We equip survey crews who search fields for buried iron: pipes, drums and old ordnance. We want a multirotor drone that carries a two-sensor magnetometer over rough ground, and can do other lifting work between surveys.

1. Two three-axis magnetic sensors, 1 m apart across the line of flight, flown 0.5 to 1 m above uneven ground.
2. In flight, no motor or motor controller nearer than 0.45 m to a sensor.
3. At least 20 minutes of hovering with the magnetometer on, from one set of batteries.
4. Room for a further 4.6 kg of payload, at a take-off limit of 15.5 kg. Our payloads clamp on two parallel 12 mm rails at 155 mm centres.
5. With the magnetometer taken off, the landing gear must leave a camera's view below and to the sides within 5 seconds.
6. It must survive a touchdown in which the whole 15.5 kg comes down on one extreme corner of the landing gear.
7. With the magnetometer still fitted, it must pack into a van bay of 1.2 by 0.7 by 0.7 m. One person readies it without tools.
8. The loss of any one satellite receiver or inertial unit must not end a flight.
9. The magnetometer and its logger run for 3 hours on a supply of their own.
10. Used outdoors on dry days, in dust and stubble.
11. We need 60 a year, built to order. This is a premium tool: reliability and clean data come before price, but we won't pay for tooling that 60 aircraft can't carry.
12. The maker is a small machine shop with hand assembly. It can't cut or lay up carbon fibre.

## Design

**What the brief loads**

At 15.5 kg the aircraft weighs 152 N. Three cases size most of the structure:

- Full thrust on an arm, which I set at 50 N a rotor.
- The whole weight on one end of a skid. I take 160 N.
- The pull of the propeller blades on their pivots.

**How many rotors**

Four rotors would each hover at 38 N, so 50 N of peak thrust leaves a ratio of only 1.3 for gusts. Six hover at 25 N each, and the ratio is 300/152 = 2.0. Eight would need a wider circle: with 533 mm propellers they overlap at any radius under about 700 mm. Six fit at about 565 mm, with roughly 25 mm between the closest tips.

Hovering at 10.9 kg takes 1,100 W. That is 183 W a rotor; less a fifth for losses, at an estimated 3,000 rpm, it is 0.47 N m. At 15.5 kg it becomes 0.66 N m. The 6010 motor gives 0.8 N m rated and 1.2 peak, so it drives the propeller directly. By the same rule 1.2 N m gives about 46 N, a little under the 50 N I set for the structure, and the ratio is nearer 1.8. Two 688 bearings carry each shaft.

Six packs of 22.2 V and 4.5 Ah hold 599 Wh. They sit between the arms and work as three series pairs at 44.4 V. Using 80% gives 599 × 0.8 / 1,100 = 26 minutes.

**Keeping the sensors away from the motors**

The simplest place for a sensor tube is under the payload rails, 445 mm up. There the ends would lie less than 0.2 m from the side motors. Tied across the legs, 68 mm above the ground, they are 0.53 m from the motors and 0.51 m from the controllers.

The tube is 22 by 1 mm aluminium. Each end holds a phenolic carrier with three cores square to each other. A brass pin clocks each carrier, so both sensors face the same way. The logger sits on the middle of the tube, held by brass screws.

The price is that the tube joins both legs. The retracts must be switched off while the kit is on. A forgotten switch could drive the cranks off their stops in flight, so the fitted kit must itself break the servos' supply. This is missed as drawn: a switch that the tube opens in its cradle, and leads that follow the leg past its pivot, have to be worked out.

**Folding a 1.66 m aircraft into a van**

Arms that swing flat round the frame would still reach 480 mm from the centre, too wide for a 0.7 m bay. These fold down instead. A hand knob hooks over a pin in each root; in flight, thrust presses the root against its bracket, so the knob only carries the arm's weight on the ground. The two side arms come to rest on the sensor tube at 85 degrees. Blades and antenna masts fold too.

Without carbon, the arm is 7075 tube, 28 by 1 mm. It sees 50 N × 0.38 m = 19 N m at the root's end, or 35 MPa, and bends about 1.7 mm. Two phenolic plates, 48 mm apart at their middles, take the arm's 21 N m as about 435 N each. Phenolic weighs about half as much as aluminium, and the shop can rout it.

**Legs that lift, and still take a landing**

Fixed legs would stand in the camera's view. A servo directly on the leg's pivot loses as well: 160 N on a skid 143 mm outboard of the pivot gives 23 N m, and the servo stalls at 6. So a crank and a short link lift the leg, and with the leg down the crank rests 2 degrees past dead centre on a stop pin. Landings stay out of the gears.

Lifting 0.5 kg by 0.52 m over the crank's 184 degrees needs 0.8 N m on average. The servo is rated at 3.6, which covers the uneven ratio, and a spring helps. The crank has its own shaft in two bronze bushes, so the link's force bypasses the servo.

The skid's end is 262 mm from the leg, so 160 N there twists the pivot with 42 N m. A wide eye answers this. Its bushes are 21 mm apart and take 2.0 kN each, or 23 MPa. The 8 mm pin sees 10 N m, or 200 MPa. The link adds to that; I estimate 290 MPa in the pin, still far below the yield of 420 stainless hardened to 48 HRC. The 25 by 1.2 mm leg tube bears 42 N m / 510 mm³ = 82 MPa from this twist.

The same moment passes through the tee at the skid. Sintered in PA12, the tee would reach its limit at about 160 N, which leaves almost nothing above the 152 N of weight at rest, so it is milled in 6061. Its slit socket bears on the tube with about 9 MPa. No cutter reaches round a spigot in the socket, so the spigot is a separate piece, bonded into the tube to back its thin wall.

**Holding the blades**

At 5,000 rpm a blade pulls about 1.1 kN by estimate. Its shoulder screw is borne at both ends, in the motor bell and in a cap above. The eye is 26 mm across, for an estimated 45 MPa at the hole's edge. That moist glass-filled nylon bears this for the blade's life, with a weld line at the eye, isn't shown: its fatigue limit has to be worked out, then proved by spinning.

**What 60 a year can pay for**

- Pods (360 a year) and blades (720) are moulded in glass-filled nylon; the pods' walls are drafted. Each pod leans 3 degrees for yaw. A notch in the arm tube sets the lean, and turning the tube over reverses it, so one pod mould serves all six arms.
- Bays, cover, logger shells and mounts are sintered from PA12, which needs no tooling and allows undercuts and wells.
- Brackets, roots, leg heads, tees and housings are milled in 6061. In each retract housing the pivot, the crank's seat and the dowel holes are reamed in one set-up.
- The motors' stators and magnet rings are bought; the shop makes their bases, bells and shafts. Controllers, packs, servos, avionics and connectors are bought too.

**Wires through the hinges**

Each arm has two 16 AWG power leads and a signal lead, with a loop that gives the 30 mm drawn out in folding. Keyed 30 A plugs carry 20 A at peak. They lie at the corners of the distribution board, where a hand reaches them through an empty pack bay.

**Building and servicing it**

1. Motors, pods and arms are built aside, then pinned to brackets on the lower plate.
2. Bays, power board and retract drives follow, then the top plate with its avionics and masts.
3. The cover, the antennas and the rails go on.
4. Legs are pinned on and blades fitted after the motors' directions are checked.
5. The kit is tied on last, and the packs are pushed in.

A leg comes off with one clip and pin and its link screw, once the spring is unhooked.

**Check against the brief**

1. Sensors 1 m apart: met. Holding 0.5 to 1 m with the laser altimeter: to be tested.
2. Distance from motors and controllers: met, 0.51 m at the nearest. Steel clamp bolts at the skids lie about 0.26 m from the sensors. They don't move relative to them, but their offset must be calibrated out. Clean data isn't shown yet: the field of motors and power leads at the sensors has to be worked out, then measured in a hover.
3. Hover: met by calculation, 26 minutes at 10.9 kg, and 23 at the heavier weight under point 4.
4. Rails: met in size and spacing. Payload: 4.6 kg only if the aircraft holds its 10.9 kg budget. I estimate about 12.0 kg with the aluminium tubes and the milled tees, which leaves 3.5 kg and 23 minutes of hover. Unless weighing shows better, or 1.1 kg comes off, this target is missed. Smaller packs must give part of it, as 26 minutes leaves 6 to spare, and the milled parts the rest; both have to be worked out.
5. Clear view: met. The crank takes 184/45 = 4.1 s, and the skids end above the rails.
6. Corner landing: missed as drawn. Even set down without a fall, the weight peaks at 2 × 152 = 304 N. The milled tee's socket then sees 304 N × 262 mm / 1,330 mm³ = 60 MPa, far below the yield of 6061, but the legs are sized for 160 N. The leg and the tee's clamp bolt must be worked out anew for a real touchdown, then drop-tested on one corner.
7. Packing: met, 1.07 by 0.54 by 0.61 m, with hand-worked locks.
8. Redundancy: three receivers and three inertial units are fitted; flying on after the loss of one is to be tested. There is one flight controller and one power module. All these units share its 9 V supply, so a short in one could stop the rest; a current limiter for each must be added.
9. Kit supply: met, 1.95 Ah / 0.5 A = 3.9 hours.
10. Dust: to be tested. Motors and pods are air-cooled and unsealed, so protection for bearings and air gaps must be settled first. Stubble: open. On the ground the sensor tube clears only 68 − 11 = 57 mm, and taller stubble would press on it; a guard or a higher tube has to be worked out.
11. Cost: not costed. Only pods, blades and feet need moulds. The price of these four moulds, two of them for the blades, shared over 60 aircraft a year, must be known before they are ordered.
12. Shop limits: met; no carbon is used.

The model doesn't have the changes named above yet: it still has the legs as first sized, and the packs and milled parts at their full weight, its kit has nothing that breaks the servos' supply, and it has no current limiters for receivers and inertial units, no added protection from dust, and neither a guard nor a higher tube for stubble.

design.py (build123d, millimetres) builds the pieces and their assembly, and ends with product, the parts list, where each made piece names the folder of its shop programs. Its other words: bodies: what moves as one, the first standing still; joins: how the copies of a body hold; joints: a tree, each at 0 in the pose drawn; stops: copies that meet at the end of a range; loops: pins that close a linkage; followers: pushed along until they touch; springs: their two ends; cables: drawn only; order: each copy with the way it comes from, and how far; show: about six seconds of the product at work; yearly: how many are made in a year; spec: the ratings, loads, sizes and flows of such a product; drives: what moves each axis; tools: tool points with their payload; balances: it walks, flies, swims or balances. Part 1 of 4:

FILE: design.py
"""Magnetometer survey hexacopter: a six-rotor carrier with folding arms and retracting legs, and a two-sensor fluxgate kit tied across the legs."""

import functools
import math

from build123d import *


# Centre frame. The nose is at -x; arms and pack bays alternate round the centre.
ARMS = (30, 90, 150, 210, 270, 330)
BAYS = (0, 60, 120, 180, 240, 300)
NOSE_ARMS = (150, 210)
PLATE = 2
FLOOR, ROOF = 499, 545  # inner faces of the two frame plates
BELLY, DECK = FLOOR - PLATE, ROOF + PLATE
PLATE_TAB, PLATE_NOTCH = (168, 48), (149.5, 22)
CLEAR_M3, CLEAR_M4, CLEAR_TAPPING, PILOT = 3.4, 4.5, 3.2, 2.3
PITCH = {3: 0.5, 4: 0.7, 5: 0.8}
DOWEL_PRESS = 0.03  # a dowel's hole is reamed so much under size
PRINT_PLAY = 0.5  # on the diameter, where a printed piece slips over another
CLAMP_PLAY, LEAD_IN = 0.2, 0.5  # on the diameter, which a clamp's screw takes up; the chamfer at a bore's mouth
DRAFT, SHUT_OFF = math.tan(math.radians(1)), math.tan(math.radians(4))  # of moulded walls, and where a mould's halves shut on each other
CLOCK_PIN, CLOCK_HOLE = (1.5, 6), 1.55  # the brass pins that set the heading of compasses and fluxgates

# Packs and bays
PACK_X, PACK_Z = (72, 207), (501, 543)
PACK_HALF, PACK_FACE_HALF = 37, 44
PACK_MID = sum(PACK_Z) / 2
PACK_BUTTON_Y, PACK_LAMPS_Y = 19, (-27, -18, -9, 0)
BAY_X, BAY_PLAY, BAY_WALL = (92, 168), 0.3, 2
PACK_HEAD = BAY_X[1]  # the pack's head stops on the bay's mouth
BAY_INNER = [(100, -43), (100, 43)]  # screw bosses
BAY_OUTER = [(148, -43), (148, 43)]
BAY_KEY_Y, BAY_KEY = (10, 13), 3  # an off-centre rib lets a pack in one way up only
CATCH_X, CATCH_DEPTH, CATCH_PLAY, CATCH_RAKE, CATCH_TONGUE = 150, 1.6, 0.4, 0.2, 3
POWER_BOARD_R, POWER_BOARD_Z, BOARD = 70, 505, 1.6
POWER_BOARD_SCREW_R, ARM_PAD, MODULE_PAD_Y, DATA_SOCKET_X = 56, (68, 2.5), 1.98, -32
PACK_SOCKET_X, SOCKET_PIN_X, SOCKET_PIN_D = 63, 2.6, 2
PACK_BLADES, BLADE_CONTACT, CONTACT_Z = (-9, -3, 3, 9), 0.8, (510, 518)  # minus, two data lines, plus
XT30, MR30, PLUG_NOSE, PLUG_GRIP = (10.2, 5.2), (11.5, 5.2), 6, 10  # width and height of the keyed plugs of arms and motors
XT30_BODY, XT30_ANCHOR, XT30_HOLES = 8, (5, 5.5), (1.9, 1)  # XT30PW-F: shoulder and anchor legs ahead of the contacts; holes for contacts and legs
BELLY_WAY = (91, 105)

# Arm hinges
HINGE_R, HINGE_Z = 160, 507
ARM_RISE, ARM_FOLD = 8, 98
BRACKET_X, BRACKET_HALF, BRACKET_SLAB, BRACKET_WALL = (120, 150), 17, 7, 4
BRACKET_TOP_SCREWS = [(126, -12), (126, 12), (142.5, -12), (142.5, 12)]
BRACKET_LOW_SCREWS = [(126, -5), (126, 5), (142.5, -7), (142.5, 7)]  # a driver reaches them between the cheeks of a retract housing
PIN_D, BUSH_D, BUSH_LENGTH, BUSH_FLANGE, END_PLAY = 5, 7, 6, 1, 0.1
TUBE_UP = 24  # from the hinge pin to the tube's axis
ARM_D, ARM_WALL, ARM_TUBE = 28, 1, (5, 365)
ROOT_HALF, ROOT_WEB_HALF, ROOT_END, ROOT_BOLT = 16.5, 11, 36, 12
WIRE_WAY, WIRE_WAY_DROP, GROMMET_WALL = 16, 4, 1
BRACKET_WAY_Z = HINGE_Z + TUBE_UP - 6
KNOB_R, KNOB_TURN, KNOB_SEAT = 140, 90, 5.9
KNOB_STOP_R, KNOB_STOP_D = 6.2, 3
AXLE_D, AXLE_LENGTH, AXLE_HEAD, STUD = 6, 8.5, 10, 6  # the shoulder screw that a knob turns on, and its thread's length
DETENT_R, DETENT_ANGLE, DETENT_BALL, DETENT_DEPTH, DETENT_RAMP = 6.4, -45, 4, 0.8, 40  # a sprung ball clicks into the knob, shut and open
DETENT_SPRING_D, DETENT_WIRE, DETENT_FREE, DETENT_FLOOR = 3.8, 0.5, 7, 539.2
LOCK_PIN_D, LOCK_PIN_FOOT = 4, 34.5

# Pods, motors and propellers, measured from the tube's axis at the rotor
ROTOR_S, POD_ROLL = 417.5, 3  # each rotor leans a little against its sense, for yaw
POD_D, POD_Z, POD_WALL, POD_DECK = 72, (-11, 12), 2.5, 3
POD_SOCKET_D, POD_MOUTH, POD_TUBE_END = 33, -88, ARM_TUBE[1] - ROTOR_S
POD_CLAMP_X, POD_CLAMP_Z, POD_CLAMP_HALF = (-83, -73), -19, 5
POD_NECK = [(POD_TUBE_END, 33, 33), (-48.5, 33.1, 32), (-40, 33.2, 24.5), (-33, 33.6, 21.4), (-26, 35, 20.5)]  # place, width, height
POD_WIRE_WAY = [(POD_TUBE_END, 25, 25), (-48.5, 24.9, 24.3), (-40, 24.7, 18), (-33, 24.5, 15.4), (-26, 24.3, 14.5)]
POD_KEY = (6, 8)  # width and length of the notch that sets the pod's lean
POD_BOSS_R, POD_BOSSES = 28, (90, 210, 330)
LENS_HALF, LENS_TOP, LENS_PLAY, LENS_FOOT_R, GRILLE = 5.6, 6, 0.1, 28, 2
MOTOR_SCREW_R, MOTOR_SCREWS = 16, (45, 135, 225, 315)
MOTOR_PILOT, MOTOR_PLATE = 22, 2
PHASE_HOLE_X, PHASE_HOLE_D, AIR_HOLES = -20, 9, (0, 90, 180, 270)  # phase leads and cooling air
PHASE_SLOT, PHASE_SOCKET, PHASE_SOCKET_AT, PHASE_PITCH = 14, 9, (20, 1), 3.5  # the deck's slot passes the motor's plug; its socket's length and mouth
SHAFT_D, BEARING_D, BEARING_WIDTH, BEARING_PRESS = 8, 16, 5, 0.016  # 688 bearings, in N7 seats
BEARING_Z = (10.5, 29)
STATOR_D, STATOR_BORE, STATOR_Z, STATOR_TEETH = 60, 20, (21.5, 31.5), 24
BELL_D, BELL_Z, RING_Z, RING_SEAT_D = 68, (36, 43), (18, 35), 65
BELL_VENT_R, BELL_VENTS = 21.5, (45, 135, 225, 315)
BELL_NOTCH_R, BELL_NOTCH, BELL_NOTCH_Z, BELL_NOTCHES = 30, 6, 38.5, range(0, 360, 30)
BLADE_PIVOT, BLADE_NECK, BLADE_ROOT = 19, 8.5, 7  # a propeller is 533 across, with 178 pitch
BLADE_EYE, BLADE_BLEND = 26, 8  # the eye bears a blade's 1.1 kN at 5,000 rpm with 45 MPa at its hole
BLADE_BOSS, BLADE_RIM, BLADE_WEB, BLADE_CORE_END = 15.5, 3.5, 3.5, 21  # the root is cored from both faces, between the boss and a rim
BLADE_PIN_D, BLADE_PIN_LENGTH, BLADE_PIN_HEAD = 7, 12, 11  # the shoulder screw that a blade turns on
NYLON_WASHER, HUB_CAP = 0.5, 2.4
WAVE = 0.6  # a wave washer as fitted; it is 1.2 high when free
HUB_POST_Y, HUB_POST_HALF, HUB_POST_R = 13, 6.5, 3.5
HUB_POSTS = [(x, y) for x in (-HUB_POST_HALF, HUB_POST_HALF) for y in (-HUB_POST_Y, HUB_POST_Y)]
BLADE_Z = BELL_Z[1] + NYLON_WASHER + BLADE_ROOT / 2
HUB_TOP = BELL_Z[1] + 2 * NYLON_WASHER + BLADE_ROOT + WAVE + HUB_CAP
BLADE_PIN_SEAT = HUB_TOP + 0.1 - BLADE_PIN_LENGTH  # the shoulder is tightened on a counterbore's floor in the bell, and its head clears the cap
BLADE_ROWS = [(16, 2 * BLADE_NECK, 0, BLADE_ROOT), (22, 19, 2, 5.6), (32, 27, 8, 4.6), (45, 44, 19, 4.4), (58, 53, 20, 4.3), (72, 54, 18.3, 4.2), (90, 52, 16.2, 4), (110, 48.5, 14.2, 3.7), (132, 44, 12.3, 3.4),
              (156, 38.7, 10.5, 3.1), (180, 33.2, 9, 2.7), (202, 28, 7.9, 2.4), (220, 23.4, 7.1, 2.1), (233, 19.4, 6.6, 1.9), (242, 15, 6.3, 1.6), (247.5, 8, 6.1, 1.3)]  # from the pivot, chord, angle, thickness
ANTICLOCKWISE = (30, 150, 270)
ROTOR_STANDS = {30: -12, 90: 23, 150: -20, 210: -3, 270: -58, 330: -44}  # each propeller's angle to its arm

# Landing gear; a leg is measured from its skid's axis
LEGS = (90, 270)
SKID_OUT, SKID_Z, SPLAY, RETRACT = 235, 15, 18, 80
SKID_D, SKID_HALF, FOOT_LENGTH, FOOT_FLOOR, FOOT_GROOVES = 18, 262, 34, 5, (11, 19)
LEG_D, LEG_WALL, LEG_TUBE, LEG_BOLT_HOLE = 25, 1.2, (11, 410), 3.1
LEG_PIVOT, LEG_LINK_PIN, LEG_BOLT = (6, 480), (-3, 416), 396
HEAD_D, HEAD_Z, HEAD_HALF, HEAD_FLAT, HEAD_BOLT_HOLE = 31, (382, 424), 7.5, 15, 3.2
EYE_HALF, EYE_R, EYE_FLARE = 15, 8, (7, 15)  # the head's blade widens to a long eye, between these distances below the pivot
LEG_PIN_D, LEG_BUSH_D, LEG_BUSH_LENGTH, LEG_BUSH_RIM, LEG_PIN_HEAD = 8, 10, 10, 14, (12, 2)  # a bush at each end of the eye takes a landing's twist
LEG_CLIP = (6, 12, 0.7)  # groove, outside and thickness of the pin's DIN 6799 clip
TEE_TOP, TEE_SCREW = 44, (19.5, 31)
TEE_EAR, TEE_BOLT_SEAT, TEE_WEB, TEE_BLEND = 8.5, 6, 8, 16
TEE_SPIGOT_TOP, TEE_SPIGOT_BORE = 70, 16  # a spigot bonded into the leg's tube backs its wall where the slit socket bears on it
TEE_RELIEF_D, TEE_RELIEF_Z = 4, 15  # the clamp's slit ends in a round hole
COLLAR_Z, COLLAR_EYE, SPRING_LINK, SPRING_LINK_PLATE = 218, (20, 5), 34, 2.5
HOUSING_X, HOUSING_Y, HOUSING_WEB, SERVO_PLATE, SERVO_RIB = (82, 149), (-24, 29.8), 3, 6, 9.5
SPINE, SPINE_END, LUG_R = 9, 137, 8  # the spine carries a landing's twist from the leg's pivot to the arm bracket
JOGGLE_IN, JOGGLE_OUT, JOGGLE_R = (108, 115.5), (111, 118), 6.5  # where the cheek's two faces step out round the leg's eye
SERVO_FACE, SERVO_PLATE_SCREWS = HOUSING_Y[1] + SERVO_PLATE, [(121, 493), (136, 493)]
SERVO_DOWELS, SERVO_DOWEL, SERVO_DOWEL_HOLE = [(112.5, 493), (142, 493)], (3, 12), 7  # they line the crank's two bushes up, and carry the outer one's load
DOWEL_SLIP, DOWEL_SLOT = SERVO_DOWEL[0] + 0.02, 3.6  # the plate takes the inner dowel in a hole, and the outer in a slot of that width and length
SERVO_PLATE_CORNER = 6.5  # the plate's top outer corner is cut back, clear of a bay screw's head
SERVO_Z, SERVO_X = (440, 490), (108, 149)
SERVO_SHAFT_D, SERVO_PILOT, SERVO_NOSE, CRANK_HUB, CROSS_PIN_D = 8, 14, 2, 10, 3
CHEEK_BUSH, PLATE_BUSH = (8, 10, 8), (12, SERVO_PILOT, 3.6)  # bore, seat and length of the bushes on both sides of crank and link
JOURNAL_PLAY, SERVO_FLOAT = 0.07, 0.2  # the bushes close a little as they are pressed in; the servo's shaft floats in the crank shaft, and gives torque only
SERVO_SCREWS = [(x, z) for x in (111.5, 145.5) for z in (445, 483)]
CRANK, CRANK_Y, CRANK_HALF, LINK, LINK_Y, LINK_HALF = 34, (22.7, 28.7), 5.5, 14, (16, 22.5), 6.5
OVER_CENTRE, CRANK_STOP_ALONG, CRANK_STOP = 2, 26, (4, 12)  # with the leg down the crank stands past dead centre on a pin, so landings don't reach the gears
LINK_PIN_D, LINK_PIN_HEAD, SHOULDER, LINK_STUD = 6, 9, 6, 4.5
LINK_SEAT, CRANK_SEAT = 12.9, CRANK_Y[1] - LINK_STUD  # floors of the counterbores that pilot the pins' shoulders
SPRING_ANCHOR, SPRING_D = (134.5, -22, 483), 6.5

# Masts, cover and avionics
MASTS = [(-128, 0, 180), (98, -56.5, 0), (98, 56.5, 0)]  # x, y, the way it folds
MAST_PIVOT, MAST_FOLD, MAST_SCREW, MAST_FLANGE = 25, 90, 7, 4
TONGUE_R, TONGUE_HALF, STUB_TOP, COLLAR_TURNS, MAST_PIN_HOLE = 3.3, 1.75, 4, 7, 1.98
MAST_D, MAST_ROD, ANTENNA_D, ANTENNA_Z, MAST_TAPE_Z = 5, (8, 126), 64, 132, (48, 66)
MAST_CLOCK_Z, RECEIVER_D, RECEIVER_KEY = (24.5, 120.5), 54, 3
COVER_ROWS = [(0, -116, 88, 90), (12, -111, 86, 86), (26, -96, 78, 74), (38, -72, 64, 57), (44.5, -48, 46, 39), (47, -26, 26, 21)]  # height, nose, tail, half width
COVER_WALL, COVER_EAR, COVER_STEP, COVER_SKIRT = 1.6, 2.5, 1, 9
COVER_SPINE = [(-104, 12, 4), (-40, 46, 60), (40, 44, 40), (78, 22, 6)]  # half of the raised panel along the top
COVER_EXITS = [Pos(x, y, DECK + 8) * Rot(0, 0, way) for x, y, way in ((-110, 21, 205), (77, -38, -10), (77, 38, 10))]  # the masts' cables
COVER_VENT = [(4.5, -15, 1), (4.5, 22, 1), (-5.5, 14, 1), (-5.5, -13.5, 1)]  # down the slope, and along it toward the nose
COVER_VENT_AT = Pos(-87, 53, DECK + 19) * Rot(0, 0, 142) * Rot(0, 42, 0)  # square to the skin, so that its rim has the wall's full thickness
COVER_BOSSES = [(60, 1), (120, 1), (240, 0), (300, 0)]  # bay, and which of its inner bosses
IMU_X, IMU_Y, IMU_TRAY = -62, 18, (40, 68, 10, 1)
CONTROLLER_X, POWER_MODULE_X, RADIO_X = -4, 54, -68
DAMPER, DAMPER_HEIGHT = 10, 6  # gel pads under everything that holds a gyro
DAMPERS = [(middle + a * x, b * y) for middle, x, y in ((IMU_X, 13, 25), (CONTROLLER_X, 24, 14)) for a in (-1, 1) for b in (-1, 1)]
FLOATING = DECK + DAMPER_HEIGHT
DECK_SLOT_Y = 38

# Accessory frame and arm accessories
RAIL_D, RAIL_WALL, RAIL_Z, RAIL_HALF, RAIL_CLAMP_X, RAIL_EYE = 12, 1, 445, 142, 106, 9
RAIL_EDGE = 0.3  # both edges of each open end are broken
TRAY_Z, TRAY_SCREW_IN, COMPUTER_X = 434, 11.7, 14
AERIAL_S, AERIAL_SIDE, AERIAL_LEAN, AERIAL_EARS = 183, 25, 3, 135  # an aerial hangs beside its arm, out of the leg's swing
ALTIMETER_S, ALTIMETER_RINGS, ALTIMETER_HALF = 240, (-15, 15), 22
MODEM_S, MODEM_RINGS = 274, (-47, 47)
TAPES = [(210, 160), (30, 118), (330, 110)]  # arm, place along it
EAR_HALF, RING_WALL, EAR_OUT = 4.5, 2.5, 5.7

# Survey kit, measured from the middle of the sensor tube
KIT_X, KIT_Z = 31, 68
SENSOR_TUBE_D, SENSOR_BORE, KIT_LENGTH, SENSOR_BASE, CAP_FLOOR = 22, 20, 1070, 1000, 2
SLEEVE_D, SLEEVE_BORE, SLEEVE_Y, STRAP_Y, TIE_Y, TIE_WIDTH = 26, 21.2, (176, 336), -176, 20, 4.8
PROBE_D, PROBE_LENGTH, PROBE_STEP, CARRIER_LENGTH, CARRIER_PIN = 7, 15, 12, 56, 24
LOGGER_HALF, LOGGER_Z, LOGGER_WALL = (64, 115), (12, 55), 2
LOGGER_BEVEL, LOGGER_BROW = 17, (49, 1.4)  # the lid's sloping ends; half width and drop of the brow that stands on each
SEAM = sum(LOGGER_Z) / 2
CASE_SCREWS = [(x, y) for x in (-53, 53) for y in (-92, 92)]
CASE_BOSS, CASE_PILOT, CASE_SLOT = 9.5, 6, 0.8  # the pilots at the panel's end set the lid; the far ones and their screws lie in slots, so much longer than wide
SADDLE_Y, SADDLE_SCREW_X, SADDLE_WIDTH = 98, 17.5, 14
KIT_CABLE_Y, KIT_CABLE_HOLE = 82, 9.5
LOGGER_BOARD, LOGGER_BOARD_Z = (90, 140), 19
LOGGER_BOARD_SCREWS = [(x, y) for x in (-39, 39) for y in (-64, 64)]
SENSOR_SOCKETS, PANEL_SOCKETS = [(18, 60), (-18, 60)], [(-24, -62), (-10, -62), (4, -62), (22, -62)]
PANEL, PANEL_Y = (74, 29, 1.5), -111.3
BUTTON_X, LAMP_X, JACK_X, USB_X = 8, -8, -22, 26
KIT_PACK, KIT_PACK_X, KIT_PAD = (102, 50, 11), 5, 1  # three 103450 cells side by side, on a foam pad
KIT_PACK_ENDS, KIT_POST = (KIT_PACK_X - KIT_PACK[0] / 2, KIT_PACK_X + KIT_PACK[0] / 2), KIT_PACK[2] + KIT_PAD
KIT_PLUG_X, KIT_PLUG_Y, KIT_PLUG_Z = (KIT_PACK_ENDS[0] - 10, KIT_PACK_ENDS[0]), (-33, -22, -8), (KIT_PAD, 7)  # y: the lead's end, the joint, the pack's end
KIT_POSTS = [(x, y) for x in (-45, 45) for y in (-38, 38)]
KIT_PLATE = (102, 88, 1.5)

X, Y, Z = Vector(1, 0, 0), Vector(0, 1, 0), Vector(0, 0, 1)
CUT = Mode.SUBTRACT


def turn(point, degrees):
    c, s = math.cos(math.radians(degrees)), math.sin(math.radians(degrees))
    return point[0] * c - point[1] * s, point[0] * s + point[1] * c


def polar(radius, degrees):
    return turn((radius, 0), degrees)


def on_leg(point):
    """A point (out, up) of the leg, as distance from the centre and height."""
    out, up = turn(point, SPLAY)
    return SKID_OUT + out, SKID_Z + up


PIVOT_AT, LINK_AT = on_leg(LEG_PIVOT), on_leg(LEG_LINK_PIN)
KNEE = polar(CRANK, OVER_CENTRE)
REACH = KNEE[0] + math.sqrt(LINK**2 - KNEE[1] ** 2)
SERVO_AT = sum(SERVO_X) / 2, LINK_AT[1] + math.sqrt(REACH**2 - (sum(SERVO_X) / 2 - LINK_AT[0]) ** 2)


def from_servo(point, degrees):
    return tuple(a + b for a, b in zip(SERVO_AT, turn(point, degrees)))


def crank_angle(leg, side):
    """The crank's angle with the leg raised so far, on one side of dead centre or the other."""
    x, z = (p + d - s for p, d, s in zip(PIVOT_AT, turn((LINK_AT[0] - PIVOT_AT[0], LINK_AT[1] - PIVOT_AT[1]), leg), SERVO_AT))
    return math.degrees(math.atan2(z, x) + side * math.acos((CRANK**2 + x**2 + z**2 - LINK**2) / (2 * CRANK * math.hypot(x, z))))


CRANK_ANGLE = crank_angle(0, -1)
CRANK_TURN = round(crank_angle(RETRACT, 1) - CRANK_ANGLE)
ELBOW_AT, CRANK_STOP_AT = from_servo((CRANK, 0), CRANK_ANGLE), from_servo((CRANK_STOP_ALONG, -CRANK_HALF - CRANK_STOP[0] / 2), CRANK_ANGLE)
LINK_ANGLE = math.degrees(math.atan2(LINK_AT[1] - ELBOW_AT[1], LINK_AT[0] - ELBOW_AT[0]))
RAIL_POST_X, RAIL_Y = turn(BRACKET_LOW_SCREWS[3], ARMS[0])  # the rails lie 155 apart
RAIL_POSTS = [(30, 3), (150, 2), (210, 3), (330, 2)]  # arm, and which bracket screw the post takes the place of
COVER_SCREWS = [turn(BAY_INNER[k], bay) for bay, k in COVER_BOSSES]
POWER_BOARD_SCREWS = [polar(POWER_BOARD_SCREW_R, a) for a in ARMS]
DETENT_AT = KNOB_R + polar(DETENT_R, DETENT_ANGLE)[0], polar(DETENT_R, DETENT_ANGLE)[1]
DETENT_Z = DECK + DETENT_DEPTH - DETENT_BALL / 2
DETENT_FITTED = DETENT_Z - math.sqrt(DETENT_BALL**2 - (DETENT_SPRING_D - 2 * DETENT_WIRE) ** 2) / 2 - DETENT_FLOOR
KIT_LEG_Y = SKID_OUT - (KIT_Z - SKID_Z) * math.tan(math.radians(SPLAY))
KIT_ON_LEG = (KIT_Z - SKID_Z) / math.cos(math.radians(SPLAY))
POST_AWAY = (BLADE_PIVOT - HUB_POST_HALF, HUB_POST_Y)
BLADE_SWING = 180 - math.degrees(math.atan2(*POST_AWAY[::-1]) + math.asin((BLADE_NECK + HUB_POST_R) / math.hypot(*POST_AWAY)))


# Features that the pieces share; each acts on the piece being built.
def outline(points):
    """A face through the corners (x, y) or (x, y, radius)."""
    corners, edges = [], []
    for before, here, after in zip(points[-1:] + points[:-1], points, points[1:] + points[:1]):
        p = Vector(*here[:2])
        a, b = (Vector(*before[:2]) - p).normalized(), (Vector(*after[:2]) - p).normalized()
        if len(here) > 2 and here[2]:
            half = math.radians(a.get_angle(b)) / 2
            leg = here[2] / math.tan(half)
            corners.append((p + a * leg, p + (a + b).normalized() * here[2] * (1 / math.sin(half) - 1), p + b * leg))
        else:
            corners.append((p, None, p))
    for (start, middle, end), following in zip(corners, corners[1:] + corners[:1]):
        if middle is not None:
            edges.append(Edge.make_three_point_arc(start, middle, end))
        if (following[0] - end).length > 1e-6:
            edges.append(Edge.make_line(end, following[0]))
    return Face(Wire(edges))


def oblong(x, y, radius=0):
    return [(x[0], y[0], radius), (x[1], y[0], radius), (x[1], y[1], radius), (x[0], y[1], radius)]


def both(half):
    return -half, half


def pad(points, z, mode=Mode.ADD, at=Location()):
    """An outline in x and y, extruded from z[0] to z[1]."""
    extrude(at * Plane.XY.offset(z[0]).location * outline(points), z[1] - z[0], dir=Plane(at).z_dir, mode=mode)


def flank(points, y, mode=Mode.ADD, at=Location()):
    """An outline in x and z, extruded from y[0] to y[1]."""
    extrude(at * Plane.XZ.offset(-y[0]).location * outline(points), y[1] - y[0], dir=Plane(at).y_dir, mode=mode)


def front(points, x, mode=Mode.ADD):
    """An outline in y and z, extruded from x[0] to x[1]."""
    extrude(Plane.YZ.offset(x[0]) * outline(points), x[1] - x[0], dir=X, mode=mode)


def block(x, y, z, radius=0, mode=Mode.ADD, at=Location()):
    pad(oblong(x, y, radius), z, mode, at)


def turned(profile, mode=Mode.ADD, at=Location()):
    """An outline in radius and z, revolved."""
    revolve(at * Plane.XZ.location * outline(profile), Axis(at), mode=mode)


def boss(start, way, d, length, mode=Mode.ADD, at=Location()):
    add(at * Solid.make_cylinder(d / 2, length, Plane(start, z_dir=way)), mode=mode)


def drill(start, way, d, depth, at=Location()):
    boss(start, way, d, depth, CUT, at)


def lead_in(start, way, d, size=LEAD_IN, at=Location()):
    """A chamfer at a bore's mouth."""
    add(at * Solid.make_cone(d / 2 + size, d / 2, size, Plane(start, z_dir=way)), mode=CUT)


def through_bore(x, d, at=Location()):
    """A bore about x, with a lead-in at both ends."""
    drill((x[0], 0, 0), X, d, x[1] - x[0], at)
    lead_in((x[0], 0, 0), X, d, at=at)
    lead_in((x[1], 0, 0), -X, d, at=at)


def drill_all(places, d, z):
    add([Solid.make_cylinder(d / 2, z[1] - z[0], Plane((x, y, z[0]))) for x, y in places], mode=CUT)


def tap(start, way, d, depth):
    """A blind tapped hole, drilled three pitches deeper."""
    drill(start, way, d, depth)
    drill(start, way, d - PITCH[d], depth + 3 * PITCH[d])


def clamp_ring(bore, width, at=Location()):
    """A slit ring about x, with its ears toward +z."""
    boss((-width / 2, 0, 0), X, bore + 2 * RING_WALL, width, at=at)
    flank([(-width / 2, 0), (width / 2, 0), (width / 2, bore / 2 + 9.5, 3), (-width / 2, bore / 2 + 9.5, 3)], both(EAR_HALF), at=at)
    block(both(width / 2), both(0.6), (0, bore), mode=CUT, at=at)
    drill((0, -EAR_HALF, bore / 2 + EAR_OUT), Y, CLEAR_M3, 2 * EAR_HALF, at)
    through_bore(both(width / 2), bore + CLAMP_PLAY, at)


def sleeve(outer, inner, z, edge=0.0):
    """The profile of a plain ring, with its outer edges broken."""
    r = outer / 2
    rim = [(r - edge, z[0]), (r, z[0] + edge), (r, z[1] - edge), (r - edge, z[1])] if edge else [(r, z[0]), (r, z[1])]
    return [(inner / 2, z[0]), *rim, (inner / 2, z[1])]


def revolved(profile):
    with BuildPart() as piece:
        turned(profile)
    return piece.part


# Centre frame
def frame_plate(z):
    corners = []
    for bay, arm in zip(BAYS, ARMS):
        corners += [(*turn((PLATE_TAB[0], y), bay), 4) for y in both(PLATE_TAB[1])]
        corners += [(*turn((PLATE_NOTCH[0], y), arm), 4) for y in both(PLATE_NOTCH[1])]
    pad(corners, (z, z + PLATE))


def make_lower_plate():
    z = (BELLY, FLOOR)
    with BuildPart() as plate:
        frame_plate(BELLY)
        drill_all([turn(p, a) for a in ARMS for p in BRACKET_LOW_SCREWS] + POWER_BOARD_SCREWS, CLEAR_M3, z)
        drill_all([turn(p, a) for a in BAYS for p in BAY_INNER + BAY_OUTER], CLEAR_TAPPING, z)
        for bay in BAYS:
            block((116, 161), both(12), z, 4, CUT, Rot(0, 0, bay))  # a finger reaches the pack's catch
        for arm in ARMS:
            block(BELLY_WAY, both(6), z, 4, CUT, Rot(0, 0, arm))  # cable ways
    return plate.part


def make_top_plate():
    z = (ROOF, DECK)
    masts = [(x, y + side) for x, y, _ in MASTS for side in both(MAST_SCREW)]
    with BuildPart() as plate:
        frame_plate(ROOF)
        drill_all([turn(p, a) for a in ARMS for p in BRACKET_TOP_SCREWS] + masts, CLEAR_M3, z)
        drill_all([turn(p, a) for a in BAYS for p in BAY_OUTER] + COVER_SCREWS, CLEAR_TAPPING, z)
        drill_all([polar(KNOB_R, a) for a in ARMS], AXLE_D + 0.2, z)
        drill_all([polar(KNOB_R - KNOB_STOP_R, a) for a in ARMS], KNOB_STOP_D + 0.2, z)
        drill_all([turn(DETENT_AT, a) for a in ARMS], DETENT_BALL + 0.2, z)
        for y in both(DECK_SLOT_Y):
            block(both(34), (y - 11, y + 11), z, 6, CUT)  # cable ways
    return plate.part


def make_arm_bracket():
    x0, x1 = BRACKET_X
    cheek = [(x1, FLOOR), (HINGE_R + 7, FLOOR, 7), (HINGE_R + 7, HINGE_Z + 7, 7), (HINGE_R - 2, HINGE_Z + 7), (x1, HINGE_Z + 5.6, 4.2), (x1, HINGE_Z + 14), (x1 - 1, HINGE_Z + 14), (x1 - 1, FLOOR)]
    inside = ROOT_WEB_HALF + BUSH_FLANGE + END_PLAY
    with BuildPart() as bracket:
        block(BRACKET_X, both(BRACKET_HALF), (FLOOR, ROOF))
        flank(oblong((x0 - 10, x1 - BRACKET_WALL), (FLOOR + BRACKET_SLAB, ROOF - BRACKET_SLAB), 4.5), both(BRACKET_HALF), CUT)
        flank(cheek, (inside, BRACKET_HALF))
        flank(cheek, (-BRACKET_HALF, -inside))
        through_bore(both(BRACKET_HALF), PIN_D, Pos(HINGE_R, 0, HINGE_Z) * Rot(0, 0, 90))
        drill((x1, 0, BRACKET_WAY_Z), -X, WIRE_WAY, 10)
        drill_all(BRACKET_LOW_SCREWS, 3, (FLOOR, FLOOR + 12))
        drill_all(BRACKET_TOP_SCREWS, 3, (ROOF - 12, ROOF))
        drill((KNOB_R, 0, ROOF), -Z, 5, 9)
        drill((KNOB_R - KNOB_STOP_R, 0, ROOF), -Z, KNOB_STOP_D - DOWEL_PRESS, BRACKET_SLAB)
        drill_all([DETENT_AT], DETENT_BALL + 0.2, (DETENT_FLOOR, ROOF))
    return bracket.part


def make_pack_bay():
    inner, mouth = PACK_HALF + BAY_PLAY, BAY_X[1]
    outer, sole, ceiling = inner + BAY_WALL, PACK_Z[0], PACK_Z[1] + PRINT_PLAY
    with BuildPart() as bay:
        block(BAY_X, both(outer), (FLOOR, ROOF))
        block((mouth - 3, mouth), both(PACK_FACE_HALF - 1), (FLOOR, ROOF))  # stops the pack's head
        for x, y in BAY_INNER + BAY_OUTER:
            block((x - 3.8, x + 3.8), sorted((math.copysign(inner, y), y + math.copysign(3.8, y))), (FLOOR, ROOF), 3)
        block(BAY_X, both(inner), (sole, ceiling), mode=CUT)
        block((104, 158), both(inner - 6), (PACK_MID, ROOF), 4, CUT)  # a strap at each end closes the section
        pad([(mouth - 4, -inner), (mouth, -inner - 1.5), (mouth, inner + 1.5), (mouth - 4, inner)], (sole, ceiling), CUT)  # lead-in at the sides
        flank([(mouth - 4, sole), (mouth, sole - 1.2), (mouth, ceiling + 0.7), (mouth - 4, ceiling)], both(inner), CUT)  # and at sill and ceiling
        flank([(BAY_X[0], sole), (mouth - 4, sole), (mouth - 4, sole + BAY_KEY), (BAY_X[0], sole + BAY_KEY)], BAY_KEY_Y)
        flank(oblong((110, 141), (FLOOR + 9, ROOF - 9), 5), both(outer), CUT)
        block((mouth - 13, mouth), (inner - 1, PACK_FACE_HALF), (HINGE_Z - 5, HINGE_Z + 5), mode=CUT)  # with the pack out, the next arm's pin is drawn through here
        for y in ((-31, -15), (15, 31)):
            block((124, 158), y, (FLOOR, sole), 4, CUT)
        pad([(120, -8), (160, -8), (160, 8), (120, 8), (120, 7), (159, 7), (159, -7), (120, -7)], (FLOOR, sole), CUT)  # frees the catch's tongue
        block((117, 159), both(7), (sole - CATCH_TONGUE, FLOOR), 2)  # 5 N on the hook frees the pack
        flank([(CATCH_X + CATCH_RAKE, sole), (CATCH_X + 7, sole), (CATCH_X + 1, sole + CATCH_DEPTH), (CATCH_X, sole + CATCH_DEPTH)], both(7))  # undercut, so that a pull draws it in
        flank([(157, FLOOR), (157, FLOOR - 5), (153, FLOOR - 5), (153, FLOOR - 7), (159, FLOOR - 7), (159, FLOOR)], both(7))  # finger hook
        drill_all(BAY_INNER + BAY_OUTER, PILOT, (FLOOR, FLOOR + 12))
        drill_all(BAY_INNER + BAY_OUTER, PILOT, (ROOF - 12, ROOF))
    return bay.part


def make_pack():
    x0, x1 = PACK_X
    with BuildPart() as pack:
        front(oblong(both(PACK_FACE_HALF), PACK_Z, 4), (PACK_HEAD, x1))
        chamfer(pack.faces().sort_by(Axis.X)[-1].edges(), 1.5)
        pad([(x0, 7 - PACK_HALF), (x0 + 7, -PACK_HALF), (PACK_HEAD, -PACK_HALF), (PACK_HEAD, PACK_HALF), (x0 + 7, PACK_HALF), (x0, PACK_HALF - 7)], PACK_Z)
        for z, rise in zip(PACK_Z, (2, -2)):
            flank([(x0, z), (x0 + 5, z), (x0, z + rise)], both(PACK_HALF), CUT)  # lead-in
        for side in both(PACK_FACE_HALF):
            for x in range(x1 - 31, x1 - 11, 5):
                block((x, x + 3), (side - 1.5, side + 1.5), (PACK_MID - 13, PACK_MID + 13), mode=CUT)  # finger grips
        lip, deep = CATCH_X - CATCH_PLAY, PACK_Z[0] + CATCH_DEPTH + 0.6
        flank([(lip, PACK_Z[0]), (CATCH_X + 8, PACK_Z[0]), (CATCH_X + 8, deep), (lip - CATCH_RAKE, deep)], both(8), CUT)
        left, right = BAY_KEY_Y[0] - PRINT_PLAY, BAY_KEY_Y[1] + PRINT_PLAY
        pad([(x0, left - 2), (x0 + 6, left), (PACK_HEAD, left), (PACK_HEAD, right), (x0 + 6, right), (x0, right + 2)], (PACK_Z[0], PACK_Z[0] + BAY_KEY + 1.5), CUT)  # takes the bay's rib
        grip = BLADE_CONTACT / 2
        for y in PACK_BLADES:  # floating spring contacts grip the blades' sides, and leave them free in height and depth
            pad([(x0, y - 1.8), (x0 + 3, y - grip), (x0 + 10, y - grip), (x0 + 10, y + grip), (x0 + 3, y + grip), (x0, y + 1.8)], (CONTACT_Z[0] - 1.5, CONTACT_Z[1] + 1.5), CUT)
        drill((x1, PACK_BUTTON_Y, PACK_MID), -X, 16, 1.5)
        for y in PACK_LAMPS_Y:
            front(oblong((y - 1.3, y + 1.3), (PACK_MID - 5, PACK_MID + 5), 1.2), (x1 - 1, x1), CUT)
    return pack.part


def make_pack_button():
    return revolved([(0, -1.5), (8, -1.5), (8, 0.2), (5.5, 0.2), (5.5, -0.4), (4.8, -0.4), (4.8, 0.4), (0, 0.4)])


def make_pack_lamp():
    with BuildPart() as lamp:
        front(oblong(both(1.3), both(5), 1.2), (-1, 0.1))
    return lamp.part


def make_pack_socket():
    """Blade connector that mates with the pack"""
    with BuildPart() as socket:
        block((POWER_BOARD_R - 14, POWER_BOARD_R), both(15), (POWER_BOARD_Z + BOARD, CONTACT_Z[1] + 3), 1)
        for y in PACK_BLADES:
            flank(oblong((POWER_BOARD_R - 3, PACK_X[0] + 8), CONTACT_Z, 2), (y - BLADE_CONTACT / 2, y + BLADE_CONTACT / 2))
    return socket.part


def keyed(size, inset):
    """A plug's section: square on one side, which is an XT30's plus, and chamfered on the other, so that it mates one way only."""
    y, z = (side / 2 - inset for side in size)
    return [(-y, z), (-y, -z), (y - 1.2, -z), (y, 1.2 - z), (y, z - 1.2), (y - 1.2, z)]


def nosed_plug(size):
    """The half with the sleeve contacts, measured from its shoulder"""
    with BuildPart() as plug:
        front(keyed(size, 0), (0, PLUG_GRIP))
        front(keyed(size, 0.68), (-PLUG_NOSE, 0))  # a tight fit in the shroud
    return plug.part


def shrouded_plug(size, length):
    """The half with the pins, measured from its mouth"""
    with BuildPart() as plug:
        front(keyed(size, 0), (0, length))
        front(keyed(size, 0.7), (0, PLUG_NOSE), CUT)
    return plug.part


def make_arm_socket():
    """XT30PW-F, measured from its shoulder: two contacts and two anchor legs are soldered into the board"""
    half, foot, anchor = XT30[1] / 2, -XT30[1] / 2 - BOARD - 1, XT30_ANCHOR[0] - XT30_BODY
    with BuildPart() as socket:
        front(oblong(both(XT30[0] / 2), both(half)), (2 - XT30_BODY, 0))
        front(keyed(XT30, 0.68), (0, PLUG_NOSE))
        block((anchor - 1, anchor + 1), both(XT30_ANCHOR[1] + 0.5), (-half, 0))
        for contact, leg in zip(both(ARM_PAD[1]), both(XT30_ANCHOR[1])):
            block((-XT30_BODY - 1, 2 - XT30_BODY), (contact - 1, contact + 1), both(1))
            boss((-XT30_BODY, contact, 0), -Z, XT30_HOLES[0] - 0.3, -foot)
            boss((anchor, leg, foot), Z, XT30_HOLES[1] - 0.3, -half - foot)
    return socket.part


def power_board_corners():
    return [(*polar(POWER_BOARD_R / math.cos(math.radians(30)), a), 25) for a in ARMS]


def make_power_board():
    with BuildPart() as board:
        pad(power_board_corners(), (0, BOARD))
        drill_all(POWER_BOARD_SCREWS, 3.2, (0, BOARD))
        drill_all([turn((PACK_SOCKET_X + x, y), a) for a in BAYS for x in both(SOCKET_PIN_X) for y in PACK_BLADES[::3]], SOCKET_PIN_D, (0, BOARD))
        for (ahead, aside), d in zip(((0, ARM_PAD[1]), XT30_ANCHOR), XT30_HOLES):
            drill_all([turn((ARM_PAD[0] + ahead, y), a) for a in ARMS for y in both(aside)], d, (0, BOARD))
    return board.part


BOARD_SPACER = sleeve(6, CLEAR_M3, (0, POWER_BOARD_Z - FLOOR), 0.3)


def make_board_spacer():
    return revolved(BOARD_SPACER)


# Arms. A root is measured from its hinge pin, with x along the tube.
def make_arm_root():
    back = BRACKET_X[1] - HINGE_R
    top, waist = TUBE_UP + ROOT_HALF, TUBE_UP - ROOT_HALF
    back_at = lambda up: (back / math.cos(math.radians(ARM_RISE)) + up * math.tan(math.radians(ARM_RISE)), up)
    web = [back_at(waist + 6), back_at(waist), (-9.4, -9.6, 9.5), (2, -9.6), (5, back), (11, back, 3), (18, 0, 6), (18, waist + 6)]
    with BuildPart() as root:
        flank([(*back_at(waist), 5), (18, waist), (18, top), (*back_at(top), 1)], both(ROOT_HALF))
        flank(web, both(ROOT_WEB_HALF))
        boss((18, 0, TUBE_UP), X, ARM_D + 4, ROOT_END - 18)
        drill((ROOT_END, 0, TUBE_UP), -X, ARM_D + 0.1, ROOT_END - ARM_TUBE[0])  # the tube is bonded in
        lead_in((ROOT_END, 0, TUBE_UP), -X, ARM_D + 0.1)
        drill((ROOT_END, 0, TUBE_UP - WIRE_WAY_DROP), -X, WIRE_WAY, 50)
        through_bore(both(ROOT_WEB_HALF), BUSH_D, Rot(0, 0, 90))
        drill((ROOT_BOLT, -ROOT_HALF, TUBE_UP), Y, CLEAR_M3, 2 * ROOT_HALF)
        drill((0, 0, top), -Z, LOCK_PIN_D - DOWEL_PRESS, ROOT_HALF)
    return root.part


BUSH = [(PIN_D / 2, 0), (5 - LEAD_IN, 0), (5, LEAD_IN), (5, BUSH_FLANGE), (BUSH_D / 2 + 0.015, BUSH_FLANGE), (BUSH_D / 2 + 0.015, BUSH_FLANGE + BUSH_LENGTH - 0.4),
        (BUSH_D / 2 - 0.25, BUSH_FLANGE + BUSH_LENGTH), (PIN_D / 2, BUSH_FLANGE + BUSH_LENGTH)]


def make_pivot_bush():
    return revolved(BUSH)


PIN_GRIP, PIN_R = 2 * BRACKET_HALF + END_PLAY, PIN_D / 2 - 0.02
PIN_RELIEF_R, PIN_RELIEF = 2.3, 0.8  # the grinding wheel's run-out under the head
PIVOT_PIN = [(0, -1.5), (3.7, -1.5), (4, -1.2), (4, 0), (PIN_RELIEF_R, 0), (PIN_RELIEF_R, PIN_RELIEF), (PIN_R, PIN_RELIEF),
             (PIN_R, PIN_GRIP), (1.6, PIN_GRIP), (1.6, PIN_GRIP + 0.65), (PIN_R, PIN_GRIP + 0.65),
             (PIN_R, PIN_GRIP + 1.8), (PIN_R - 0.5, PIN_GRIP + 2.3), (0, PIN_GRIP + 2.3)]  # groove for DIN 6799 3.2


def make_pivot_pin():
    return revolved(PIVOT_PIN)


def sector(inner, outer, start, end):
    """The outline of a curved slot."""
    arc = lambda r: Edge.make_three_point_arc(*[polar(r, a) for a in (start, (start + end) / 2, end)])
    return Face(Wire([arc(inner), Edge.make_line(polar(inner, end), polar(outer, end)), arc(outer), Edge.make_line(polar(outer, start), polar(inner, start))]))


KNOB_NOSE, KNOB_HEIGHT, KNOB_BORE = 2.2, 17, AXLE_D + 0.05
HOOK_R = HINGE_R - KNOB_R - (DECK + KNOB_NOSE - HINGE_Z) * math.tan(math.radians(ARM_RISE)) + LOCK_PIN_D / 2 / math.cos(math.radians(ARM_RISE))
HOOK_TAIL, HOOK_DWELL, HOOK_RISE, HOOK_DEPTH = 55, 12, 1.5, 7  # degrees, degrees, mm, mm


def hook_groove():
    """Its outer wall is a cam, which draws the lock pin in and then dwells."""
    inner, tail = 10.8, -HOOK_TAIL - 5
    arc = lambda *points: Edge.make_three_point_arc(*[polar(r, a) for r, a in points])
    return Face(Wire([arc((inner, tail), (inner, 0), (inner, 45)), Edge.make_line(polar(inner, 45), polar(HOOK_R, 45)), arc((HOOK_R, 45), (HOOK_R, 0), (HOOK_R, -HOOK_DWELL)),
                      arc((HOOK_R, -HOOK_DWELL), (HOOK_R + HOOK_RISE / 3, (tail - HOOK_DWELL) / 2), (HOOK_R + HOOK_RISE, tail)), Edge.make_line(polar(HOOK_R + HOOK_RISE, tail), polar(inner, tail))]))

def make_lock_knob():
    """Its groove hooks over the root's pin and draws the arm onto its stop; a quarter turn frees the arm."""
    dimple = DETENT_DEPTH + DETENT_BALL / 2 * (1 / math.cos(math.radians(DETENT_RAMP)) - 1)
    with BuildPart() as knob:
        pad([(-12, -6, 3), (0, -8, 12), (23, -6, 3), (23, 6, 3), (0, 8, 12), (-12, 6, 3)], (KNOB_NOSE, KNOB_HEIGHT))
        fillet(knob.faces().sort_by(Axis.Z)[-1].edges(), 1.5)
        turned([(0, 0), (9.2, 0), (9.2, 7, 1.5), (0, 7)])
        extrude(Pos(0, 0, KNOB_NOSE) * sector(7, HOOK_R + 4.5, -HOOK_TAIL, 0), HOOK_DEPTH + 2 - KNOB_NOSE, dir=Z)
        extrude(hook_groove(), HOOK_DEPTH, dir=Z, mode=CUT)
        groove = KNOB_STOP_D + PRINT_PLAY
        extrude(sector(KNOB_STOP_R - groove / 2, KNOB_STOP_R + groove / 2, 180 - KNOB_TURN, 180), 3.5, dir=Z, mode=CUT)
        drill_all([polar(KNOB_STOP_R, 180), polar(KNOB_STOP_R, 180 - KNOB_TURN)], groove, (0, 3.5))
        for angle in (DETENT_ANGLE, DETENT_ANGLE - KNOB_TURN):
            turned([(0, 0), (dimple / math.tan(math.radians(DETENT_RAMP)), 0), (0, dimple)], CUT, Pos(*polar(DETENT_R, angle)))
        drill((0, 0, 0), Z, KNOB_BORE, KNOB_SEAT)
        drill((0, 0, KNOB_SEAT), Z, AXLE_HEAD + 0.8, KNOB_HEIGHT)
        block((8, 20), both(3.5), (9, KNOB_HEIGHT), 2, CUT)
    return knob.part


def make_detent_spring():
    return revolved(sleeve(DETENT_SPRING_D, DETENT_SPRING_D - 2 * DETENT_WIRE, (0, DETENT_FITTED)))


NOTCH_Y = round(-(ARM_D - ARM_WALL) / 2 * math.sin(math.radians(POD_ROLL)), 1)


def make_arm_tube():
    with BuildPart() as tube:
        boss((ARM_TUBE[0], 0, 0), X, ARM_D, ARM_TUBE[1] - ARM_TUBE[0])
        drill((0, 0, 0), X, ARM_D - 2 * ARM_WALL, ARM_TUBE[1])
        drill((ROOT_BOLT, -ARM_D / 2, 0), Y, CLEAR_M3, ARM_D)
        wide, long = POD_KEY
        block((ARM_TUBE[1] - long - wide / 2, ARM_TUBE[1] + wide), (NOTCH_Y - wide / 2, NOTCH_Y + wide / 2), both(ARM_D), wide / 2, CUT)  # turned over, the tube leans its pod the other way
    return tube.part


def ovals(rows):
    return [Plane.YZ.offset(x) * Face(Wire(Edge.make_ellipse(wide / 2, tall / 2) if wide > tall else Edge.make_circle(wide / 2))) for x, wide, tall in rows]


def tapered(half, z, at=None, draft=DRAFT):
    """An outline that is 2 x half wide at the height at, and widens upward by the draft."""
    low, high = (half + (level - (z[1] if at is None else at)) * draft for level in z)
    return [(-low, z[0]), (low, z[0]), (high, z[1]), (-high, z[1])]


POD_R, POD_CEILING = POD_D / 2, POD_Z[1] - POD_DECK
POD_CUP = [(0, POD_Z[0]), (POD_R + POD_Z[0] * DRAFT, POD_Z[0]), (POD_R, 0), (POD_R - POD_CEILING * DRAFT, POD_CEILING, 3), (POD_R - 5, POD_Z[1], 3), (0, POD_Z[1])]
POD_HOLLOW = [(0, -15), (POD_R - POD_WALL + 15 * DRAFT, -15), (POD_R - POD_WALL - POD_CEILING * DRAFT, POD_CEILING, 3), (0, POD_CEILING)]
AIR_WAYS = [polar(PHASE_HOLE_X, a) for a in AIR_HOLES]
MOTOR_SCREW_PLACES = [polar(MOTOR_SCREW_R, a) for a in MOTOR_SCREWS]


def pod_socket():
    """The drafted room for the tube, less the parallel ribs that grip it and the key that sets the pod's lean; and the wire way behind it."""
    r, (wide, long) = (ARM_D + CLAMP_PLAY) / 2, POD_KEY
    key = [Plane.YZ.offset(x) * outline(oblong(both((wide - play) / 2), (r - high, r + 1))) for x, play, high in ((POD_TUBE_END - long, 0.6, 1.2), (POD_TUBE_END, 0.2, 1.4))]
    floor = r + 0.05
    with BuildPart() as room:
        turned([(0, POD_MOUTH), (floor + 0.6 * DRAFT * (POD_TUBE_END - POD_MOUTH), POD_MOUTH), (floor, POD_TUBE_END), (0, POD_TUBE_END)], at=Rot(0, 90, 0))
        for angle in range(30, 390, 60):
            flank([(POD_MOUTH + 0.5, r + 0.6), (POD_MOUTH + 2.5, r), (POD_TUBE_END, r), (POD_TUBE_END, r + 0.6)], both(1.2), CUT, Rot(angle, 0, 0))
        loft(key, mode=CUT)
        loft(ovals(POD_WIRE_WAY), ruled=True)
    return room.part


def lens_outline(low, play=0.0):
    """Above the pod's parting line its edges lean in further, for the mould's shut-off"""
    half, top = LENS_HALF + play, LENS_TOP + play
    side = [(half - low * DRAFT, low), (half, 0), (half - top * SHUT_OFF, top)]
    return side + [(-y, z) for y, z in side[::-1]]


def pod_moulding():
    """It parts at the tube's axis, and a slide forms the socket."""
    low, high = POD_Z
    ear_z = (POD_CLAMP_Z - 4.5, -12)
    with BuildPart() as ears:
        flank([(POD_MOUTH, ear_z[1]), (POD_MOUTH, ear_z[0], 2), (-68, ear_z[0], 6), (-46, ear_z[1])], both(POD_CLAMP_HALF + 1))
        front(tapered(POD_CLAMP_HALF, ear_z, POD_CLAMP_Z, 0.6 * DRAFT), (POD_MOUTH, 0), Mode.INTERSECT)
    with BuildPart() as pod:
        turned(POD_CUP)
        boss((POD_MOUTH, 0, 0), X, POD_SOCKET_D, POD_TUBE_END - POD_MOUTH)
        loft(ovals(POD_NECK))
        add(ears.part)
        turned(POD_HOLLOW, CUT)
        for angle in POD_BOSSES:
            turned([(0, 0), (2.7, 0), (2.7 + POD_CEILING * DRAFT, POD_CEILING), (0, POD_CEILING)], at=Pos(*polar(POD_BOSS_R, angle)))
            flank(tapered(0.85, (1, POD_CEILING)), (POD_BOSS_R, POD_R - POD_WALL + 0.5), at=Rot(0, 0, angle - 90))  # ties the boss to the wall
        drill_all([polar(POD_BOSS_R, a) for a in POD_BOSSES], 1.7, (0, 8))
        add(pod_socket(), mode=CUT)
        front(tapered(0.75, (ear_z[0] - 1, ear_z[1]), draft=-DRAFT), (POD_MOUTH, POD_TUBE_END), CUT)
        front(lens_outline(low, LENS_PLAY), (POD_R - 5, POD_R + 1), CUT)
        drill_all([(0, 0)], MOTOR_PILOT + 0.2, (POD_CEILING, high))
        drill_all(MOTOR_SCREW_PLACES, CLEAR_M3, (POD_CEILING, high))
        drill_all(AIR_WAYS[1:], PHASE_HOLE_D, (POD_CEILING, high))
        block([PHASE_HOLE_X + x for x in both(PHASE_HOLE_D / 2)], both(PHASE_SLOT / 2), (POD_CEILING, high), PHASE_HOLE_D / 2, CUT)
    return pod.part


def make_pod():
    with BuildPart() as pod:
        add(pod_moulding())
        for x in POD_CLAMP_X:
            drill((x, -POD_CLAMP_HALF - 1, POD_CLAMP_Z), Y, CLEAR_M3, 2 * POD_CLAMP_HALF + 2)
    return pod.part


def make_motor_plate():
    """Spreads the motor screws' load under the pod's deck"""
    z = (POD_CEILING - MOTOR_PLATE, POD_CEILING)
    with BuildPart() as plate:
        boss((0, 0, z[0]), Z, 2 * MOTOR_SCREW_R + 11, MOTOR_PLATE)
        drill_all(AIR_WAYS, PHASE_HOLE_D + 1, z)
        drill_all([(0, 0)], 14, z)
        drill_all(MOTOR_SCREW_PLACES, CLEAR_M3, z)
    return plate.part


def make_pod_lens():
    """It stands in the pod's wall, and wraps under the rim."""
    low, inner, outer = POD_Z[0], POD_R - POD_WALL - 1, POD_R + 0.3
    with BuildPart() as lens:
        turned([(LENS_FOOT_R, low), (LENS_FOOT_R, low - GRILLE - 0.2), (outer, low - GRILLE - 0.2, 2), (outer, LENS_TOP, 0.4), (inner, LENS_TOP), (inner, low)])
        front(lens_outline(low - 3), (0, POD_R + 1), Mode.INTERSECT)
    return lens.part


POD_SCREW_SEAT = -BOARD - 2


def make_pod_grille():
    low, r, lip = POD_Z[0], POD_R + POD_Z[0] * DRAFT, POD_R - POD_WALL
    under, bosses = low - GRILLE, [polar(POD_BOSS_R, a) for a in POD_BOSSES]
    with BuildPart() as grille:
        turned([(0, under), (23.4, under), (23.8, under - 0.7), (25, under - 0.7), (25.4, under), (r - 2, under, 1), (r, low - 0.6), (r, low), (lip, low), (lip, low + 1.5), (lip - 1.4, low + 1.5),
                (lip - 1.4, low), (0, low)])
        block((LENS_FOOT_R - 0.9, r), both(LENS_HALF + PRINT_PLAY), (under, low + 2), mode=CUT)
        for inner, outer, count in ((5, 10, 6), (11.4, 16.5, 12), (17.9, 23, 18)):
            gap = math.degrees(1.4 / inner) / 2
            extrude([Pos(0, 0, under) * sector(inner, outer, 360 * k / count + gap, 360 * (k + 1) / count - gap) for k in range(count)], GRILLE, dir=Z, mode=CUT)
        for x, y in bosses:
            boss((x, y, low), Z, 7.2, -BOARD - low)
        drill_all(bosses, 4.8, (under, POD_SCREW_SEAT))
        drill_all(bosses, 2.5, (low, 0))
    return grille.part


def make_speed_controller():
    """Round 40 A controller with its heat sink and the arm's lamp"""
    with BuildPart() as esc:
        boss((0, 0, -BOARD), Z, 63, BOARD)
        drill_all([polar(POD_BOSS_R, a) for a in POD_BOSSES], 2.5, (-BOARD, 0))
        boss((0, 0, -BOARD), -Z, 44, 2)
        for y in range(-18, 19, 4):
            block(both(math.sqrt(21**2 - (abs(y) + 1) ** 2)), (y - 0.6, y + 0.6), (-9, -3))
        for y in (-11, -2, 7):
            for x in (-6, 3):
                block((x, x + 6), (y, y + 5), (0, 1))
        for y in (-23, -16):
            block(both(8), (y - 3, y + 3), (0, 6), 2)
        block((27, 30), both(3), (0, 2))
    return esc.part


MOTOR_FLANGE_TOP = POD_Z[1] + 5
TOWER_TOP, TOWER_BORE, SEAT_R = BEARING_Z[1] + BEARING_WIDTH + 1, 14, (BEARING_D - BEARING_PRESS) / 2
SHOULDER_Z = (BEARING_Z[0] + BEARING_WIDTH, BEARING_Z[1])  # a bearing is pressed in from each end, against the shoulder between them
MOTOR_BASE = [(SEAT_R + 0.3, BEARING_Z[0]), (MOTOR_PILOT / 2 - 0.3, BEARING_Z[0]), (MOTOR_PILOT / 2, BEARING_Z[0] + 0.3), (MOTOR_PILOT / 2, POD_Z[1]), (27.5, POD_Z[1]), (28, POD_Z[1] + 0.5),
              (28, MOTOR_FLANGE_TOP - 2), (26, MOTOR_FLANGE_TOP), (12, MOTOR_FLANGE_TOP), (12, STATOR_Z[0]), (STATOR_BORE / 2 - 0.02, STATOR_Z[0]), (STATOR_BORE / 2 - 0.02, TOWER_TOP - 0.5),
              (STATOR_BORE / 2 - 0.5, TOWER_TOP), (SEAT_R + 0.3, TOWER_TOP), (SEAT_R, TOWER_TOP - 0.3), (SEAT_R, SHOULDER_Z[1]), (TOWER_BORE / 2, SHOULDER_Z[1]), (TOWER_BORE / 2, SHOULDER_Z[0]),
              (SEAT_R, SHOULDER_Z[0]), (SEAT_R, BEARING_Z[0] + 0.3)]


def make_motor_base():
    with BuildPart() as base:
        turned(MOTOR_BASE)
        drill_all(MOTOR_SCREW_PLACES, 3, (POD_Z[1], MOTOR_FLANGE_TOP))
        drill_all(AIR_WAYS, PHASE_HOLE_D, (POD_Z[1], MOTOR_FLANGE_TOP))
    return base.part


SPACER = BELL_Z[0] - WAVE - BEARING_Z[1] - BEARING_WIDTH
SPACER_Z = (BEARING_Z[0] - SPACER, BEARING_Z[1] + BEARING_WIDTH)  # one on each inner ring keeps clip and wave washer off the outer rings
ROTOR_SPACER = sleeve(10.4, SHAFT_D + 0.1, (0, SPACER))


def make_rotor_spacer():
    return revolved(ROTOR_SPACER)


def make_stator():
    """Laminated 60 x 10 stack"""
    teeth = []
    for k in range(STATOR_TEETH):
        teeth += [turn(p, 360 * k / STATOR_TEETH) for p in ((17, -1.2), (28.6, -1.2), (29.8, -3), (29.8, 3), (28.6, 1.2), (17, 1.2))]
    with BuildPart() as stator:
        pad(teeth, STATOR_Z)
        drill((0, 0, STATOR_Z[0]), Z, STATOR_BORE, STATOR_Z[1] - STATOR_Z[0])
    return stator.part


def make_stator_winding():
    """The coils round the teeth"""
    with BuildPart() as winding:
        turned(oblong((18, 28), (STATOR_Z[0] - 3, STATOR_Z[1] + 3), 2))
        add(make_stator(), mode=CUT)
    return winding.part


def make_magnet_ring():
    """Steel ring with 28 magnets."""
    low, high = RING_Z
    return revolved([(RING_SEAT_D / 2, low), (BELL_D / 2 - 0.5, low), (BELL_D / 2, low + 0.5), (BELL_D / 2, high), (RING_SEAT_D / 2, high), (RING_SEAT_D / 2, STATOR_Z[1] + 0.5),
                     (STATOR_D / 2 + 0.4, STATOR_Z[1] + 0.5), (STATOR_D / 2 + 0.4, STATOR_Z[0] - 0.5), (RING_SEAT_D / 2, STATOR_Z[0] - 0.5)])


SHAFT_HEAD = 1.5
BELL = [(SHAFT_D / 2, BELL_Z[0]), (30.5, BELL_Z[0]), (30.5, RING_Z[1] - 2.5), (RING_SEAT_D / 2 - 0.4, RING_Z[1] - 2.5), (RING_SEAT_D / 2 - 0.03, RING_Z[1] - 2.1),
        (RING_SEAT_D / 2 - 0.03, RING_Z[1]), (BELL_D / 2, RING_Z[1]), (BELL_D / 2, 37.5), (28, BELL_Z[1]), (SHAFT_D / 2, BELL_Z[1])]


def make_motor_bell():
    with BuildPart() as bell:
        turned(BELL)
        drill_all([(x, 0) for x in both(BLADE_PIVOT)], 5, BELL_Z)
        drill_all([(x, 0) for x in both(BLADE_PIVOT)], BLADE_PIN_D, (BLADE_PIN_SEAT, BELL_Z[1]))
        drill_all(HUB_POSTS, 3, BELL_Z)
        drill_all([polar(BELL_VENT_R, a) for a in BELL_VENTS], 10, BELL_Z)
        for angle in BELL_NOTCHES:
            block((BELL_NOTCH_R - BELL_NOTCH / 2, BELL_D), both(BELL_NOTCH / 2), (BELL_NOTCH_Z, BELL_Z[1]), BELL_NOTCH / 2, CUT, Rot(0, 0, angle))
    return bell.part


SHAFT_R, CLIP_Z = SHAFT_D / 2 - 0.005, SPACER_Z[0] - 0.7  # g6: it slides through the inner rings, so the wave washer preloads the pair
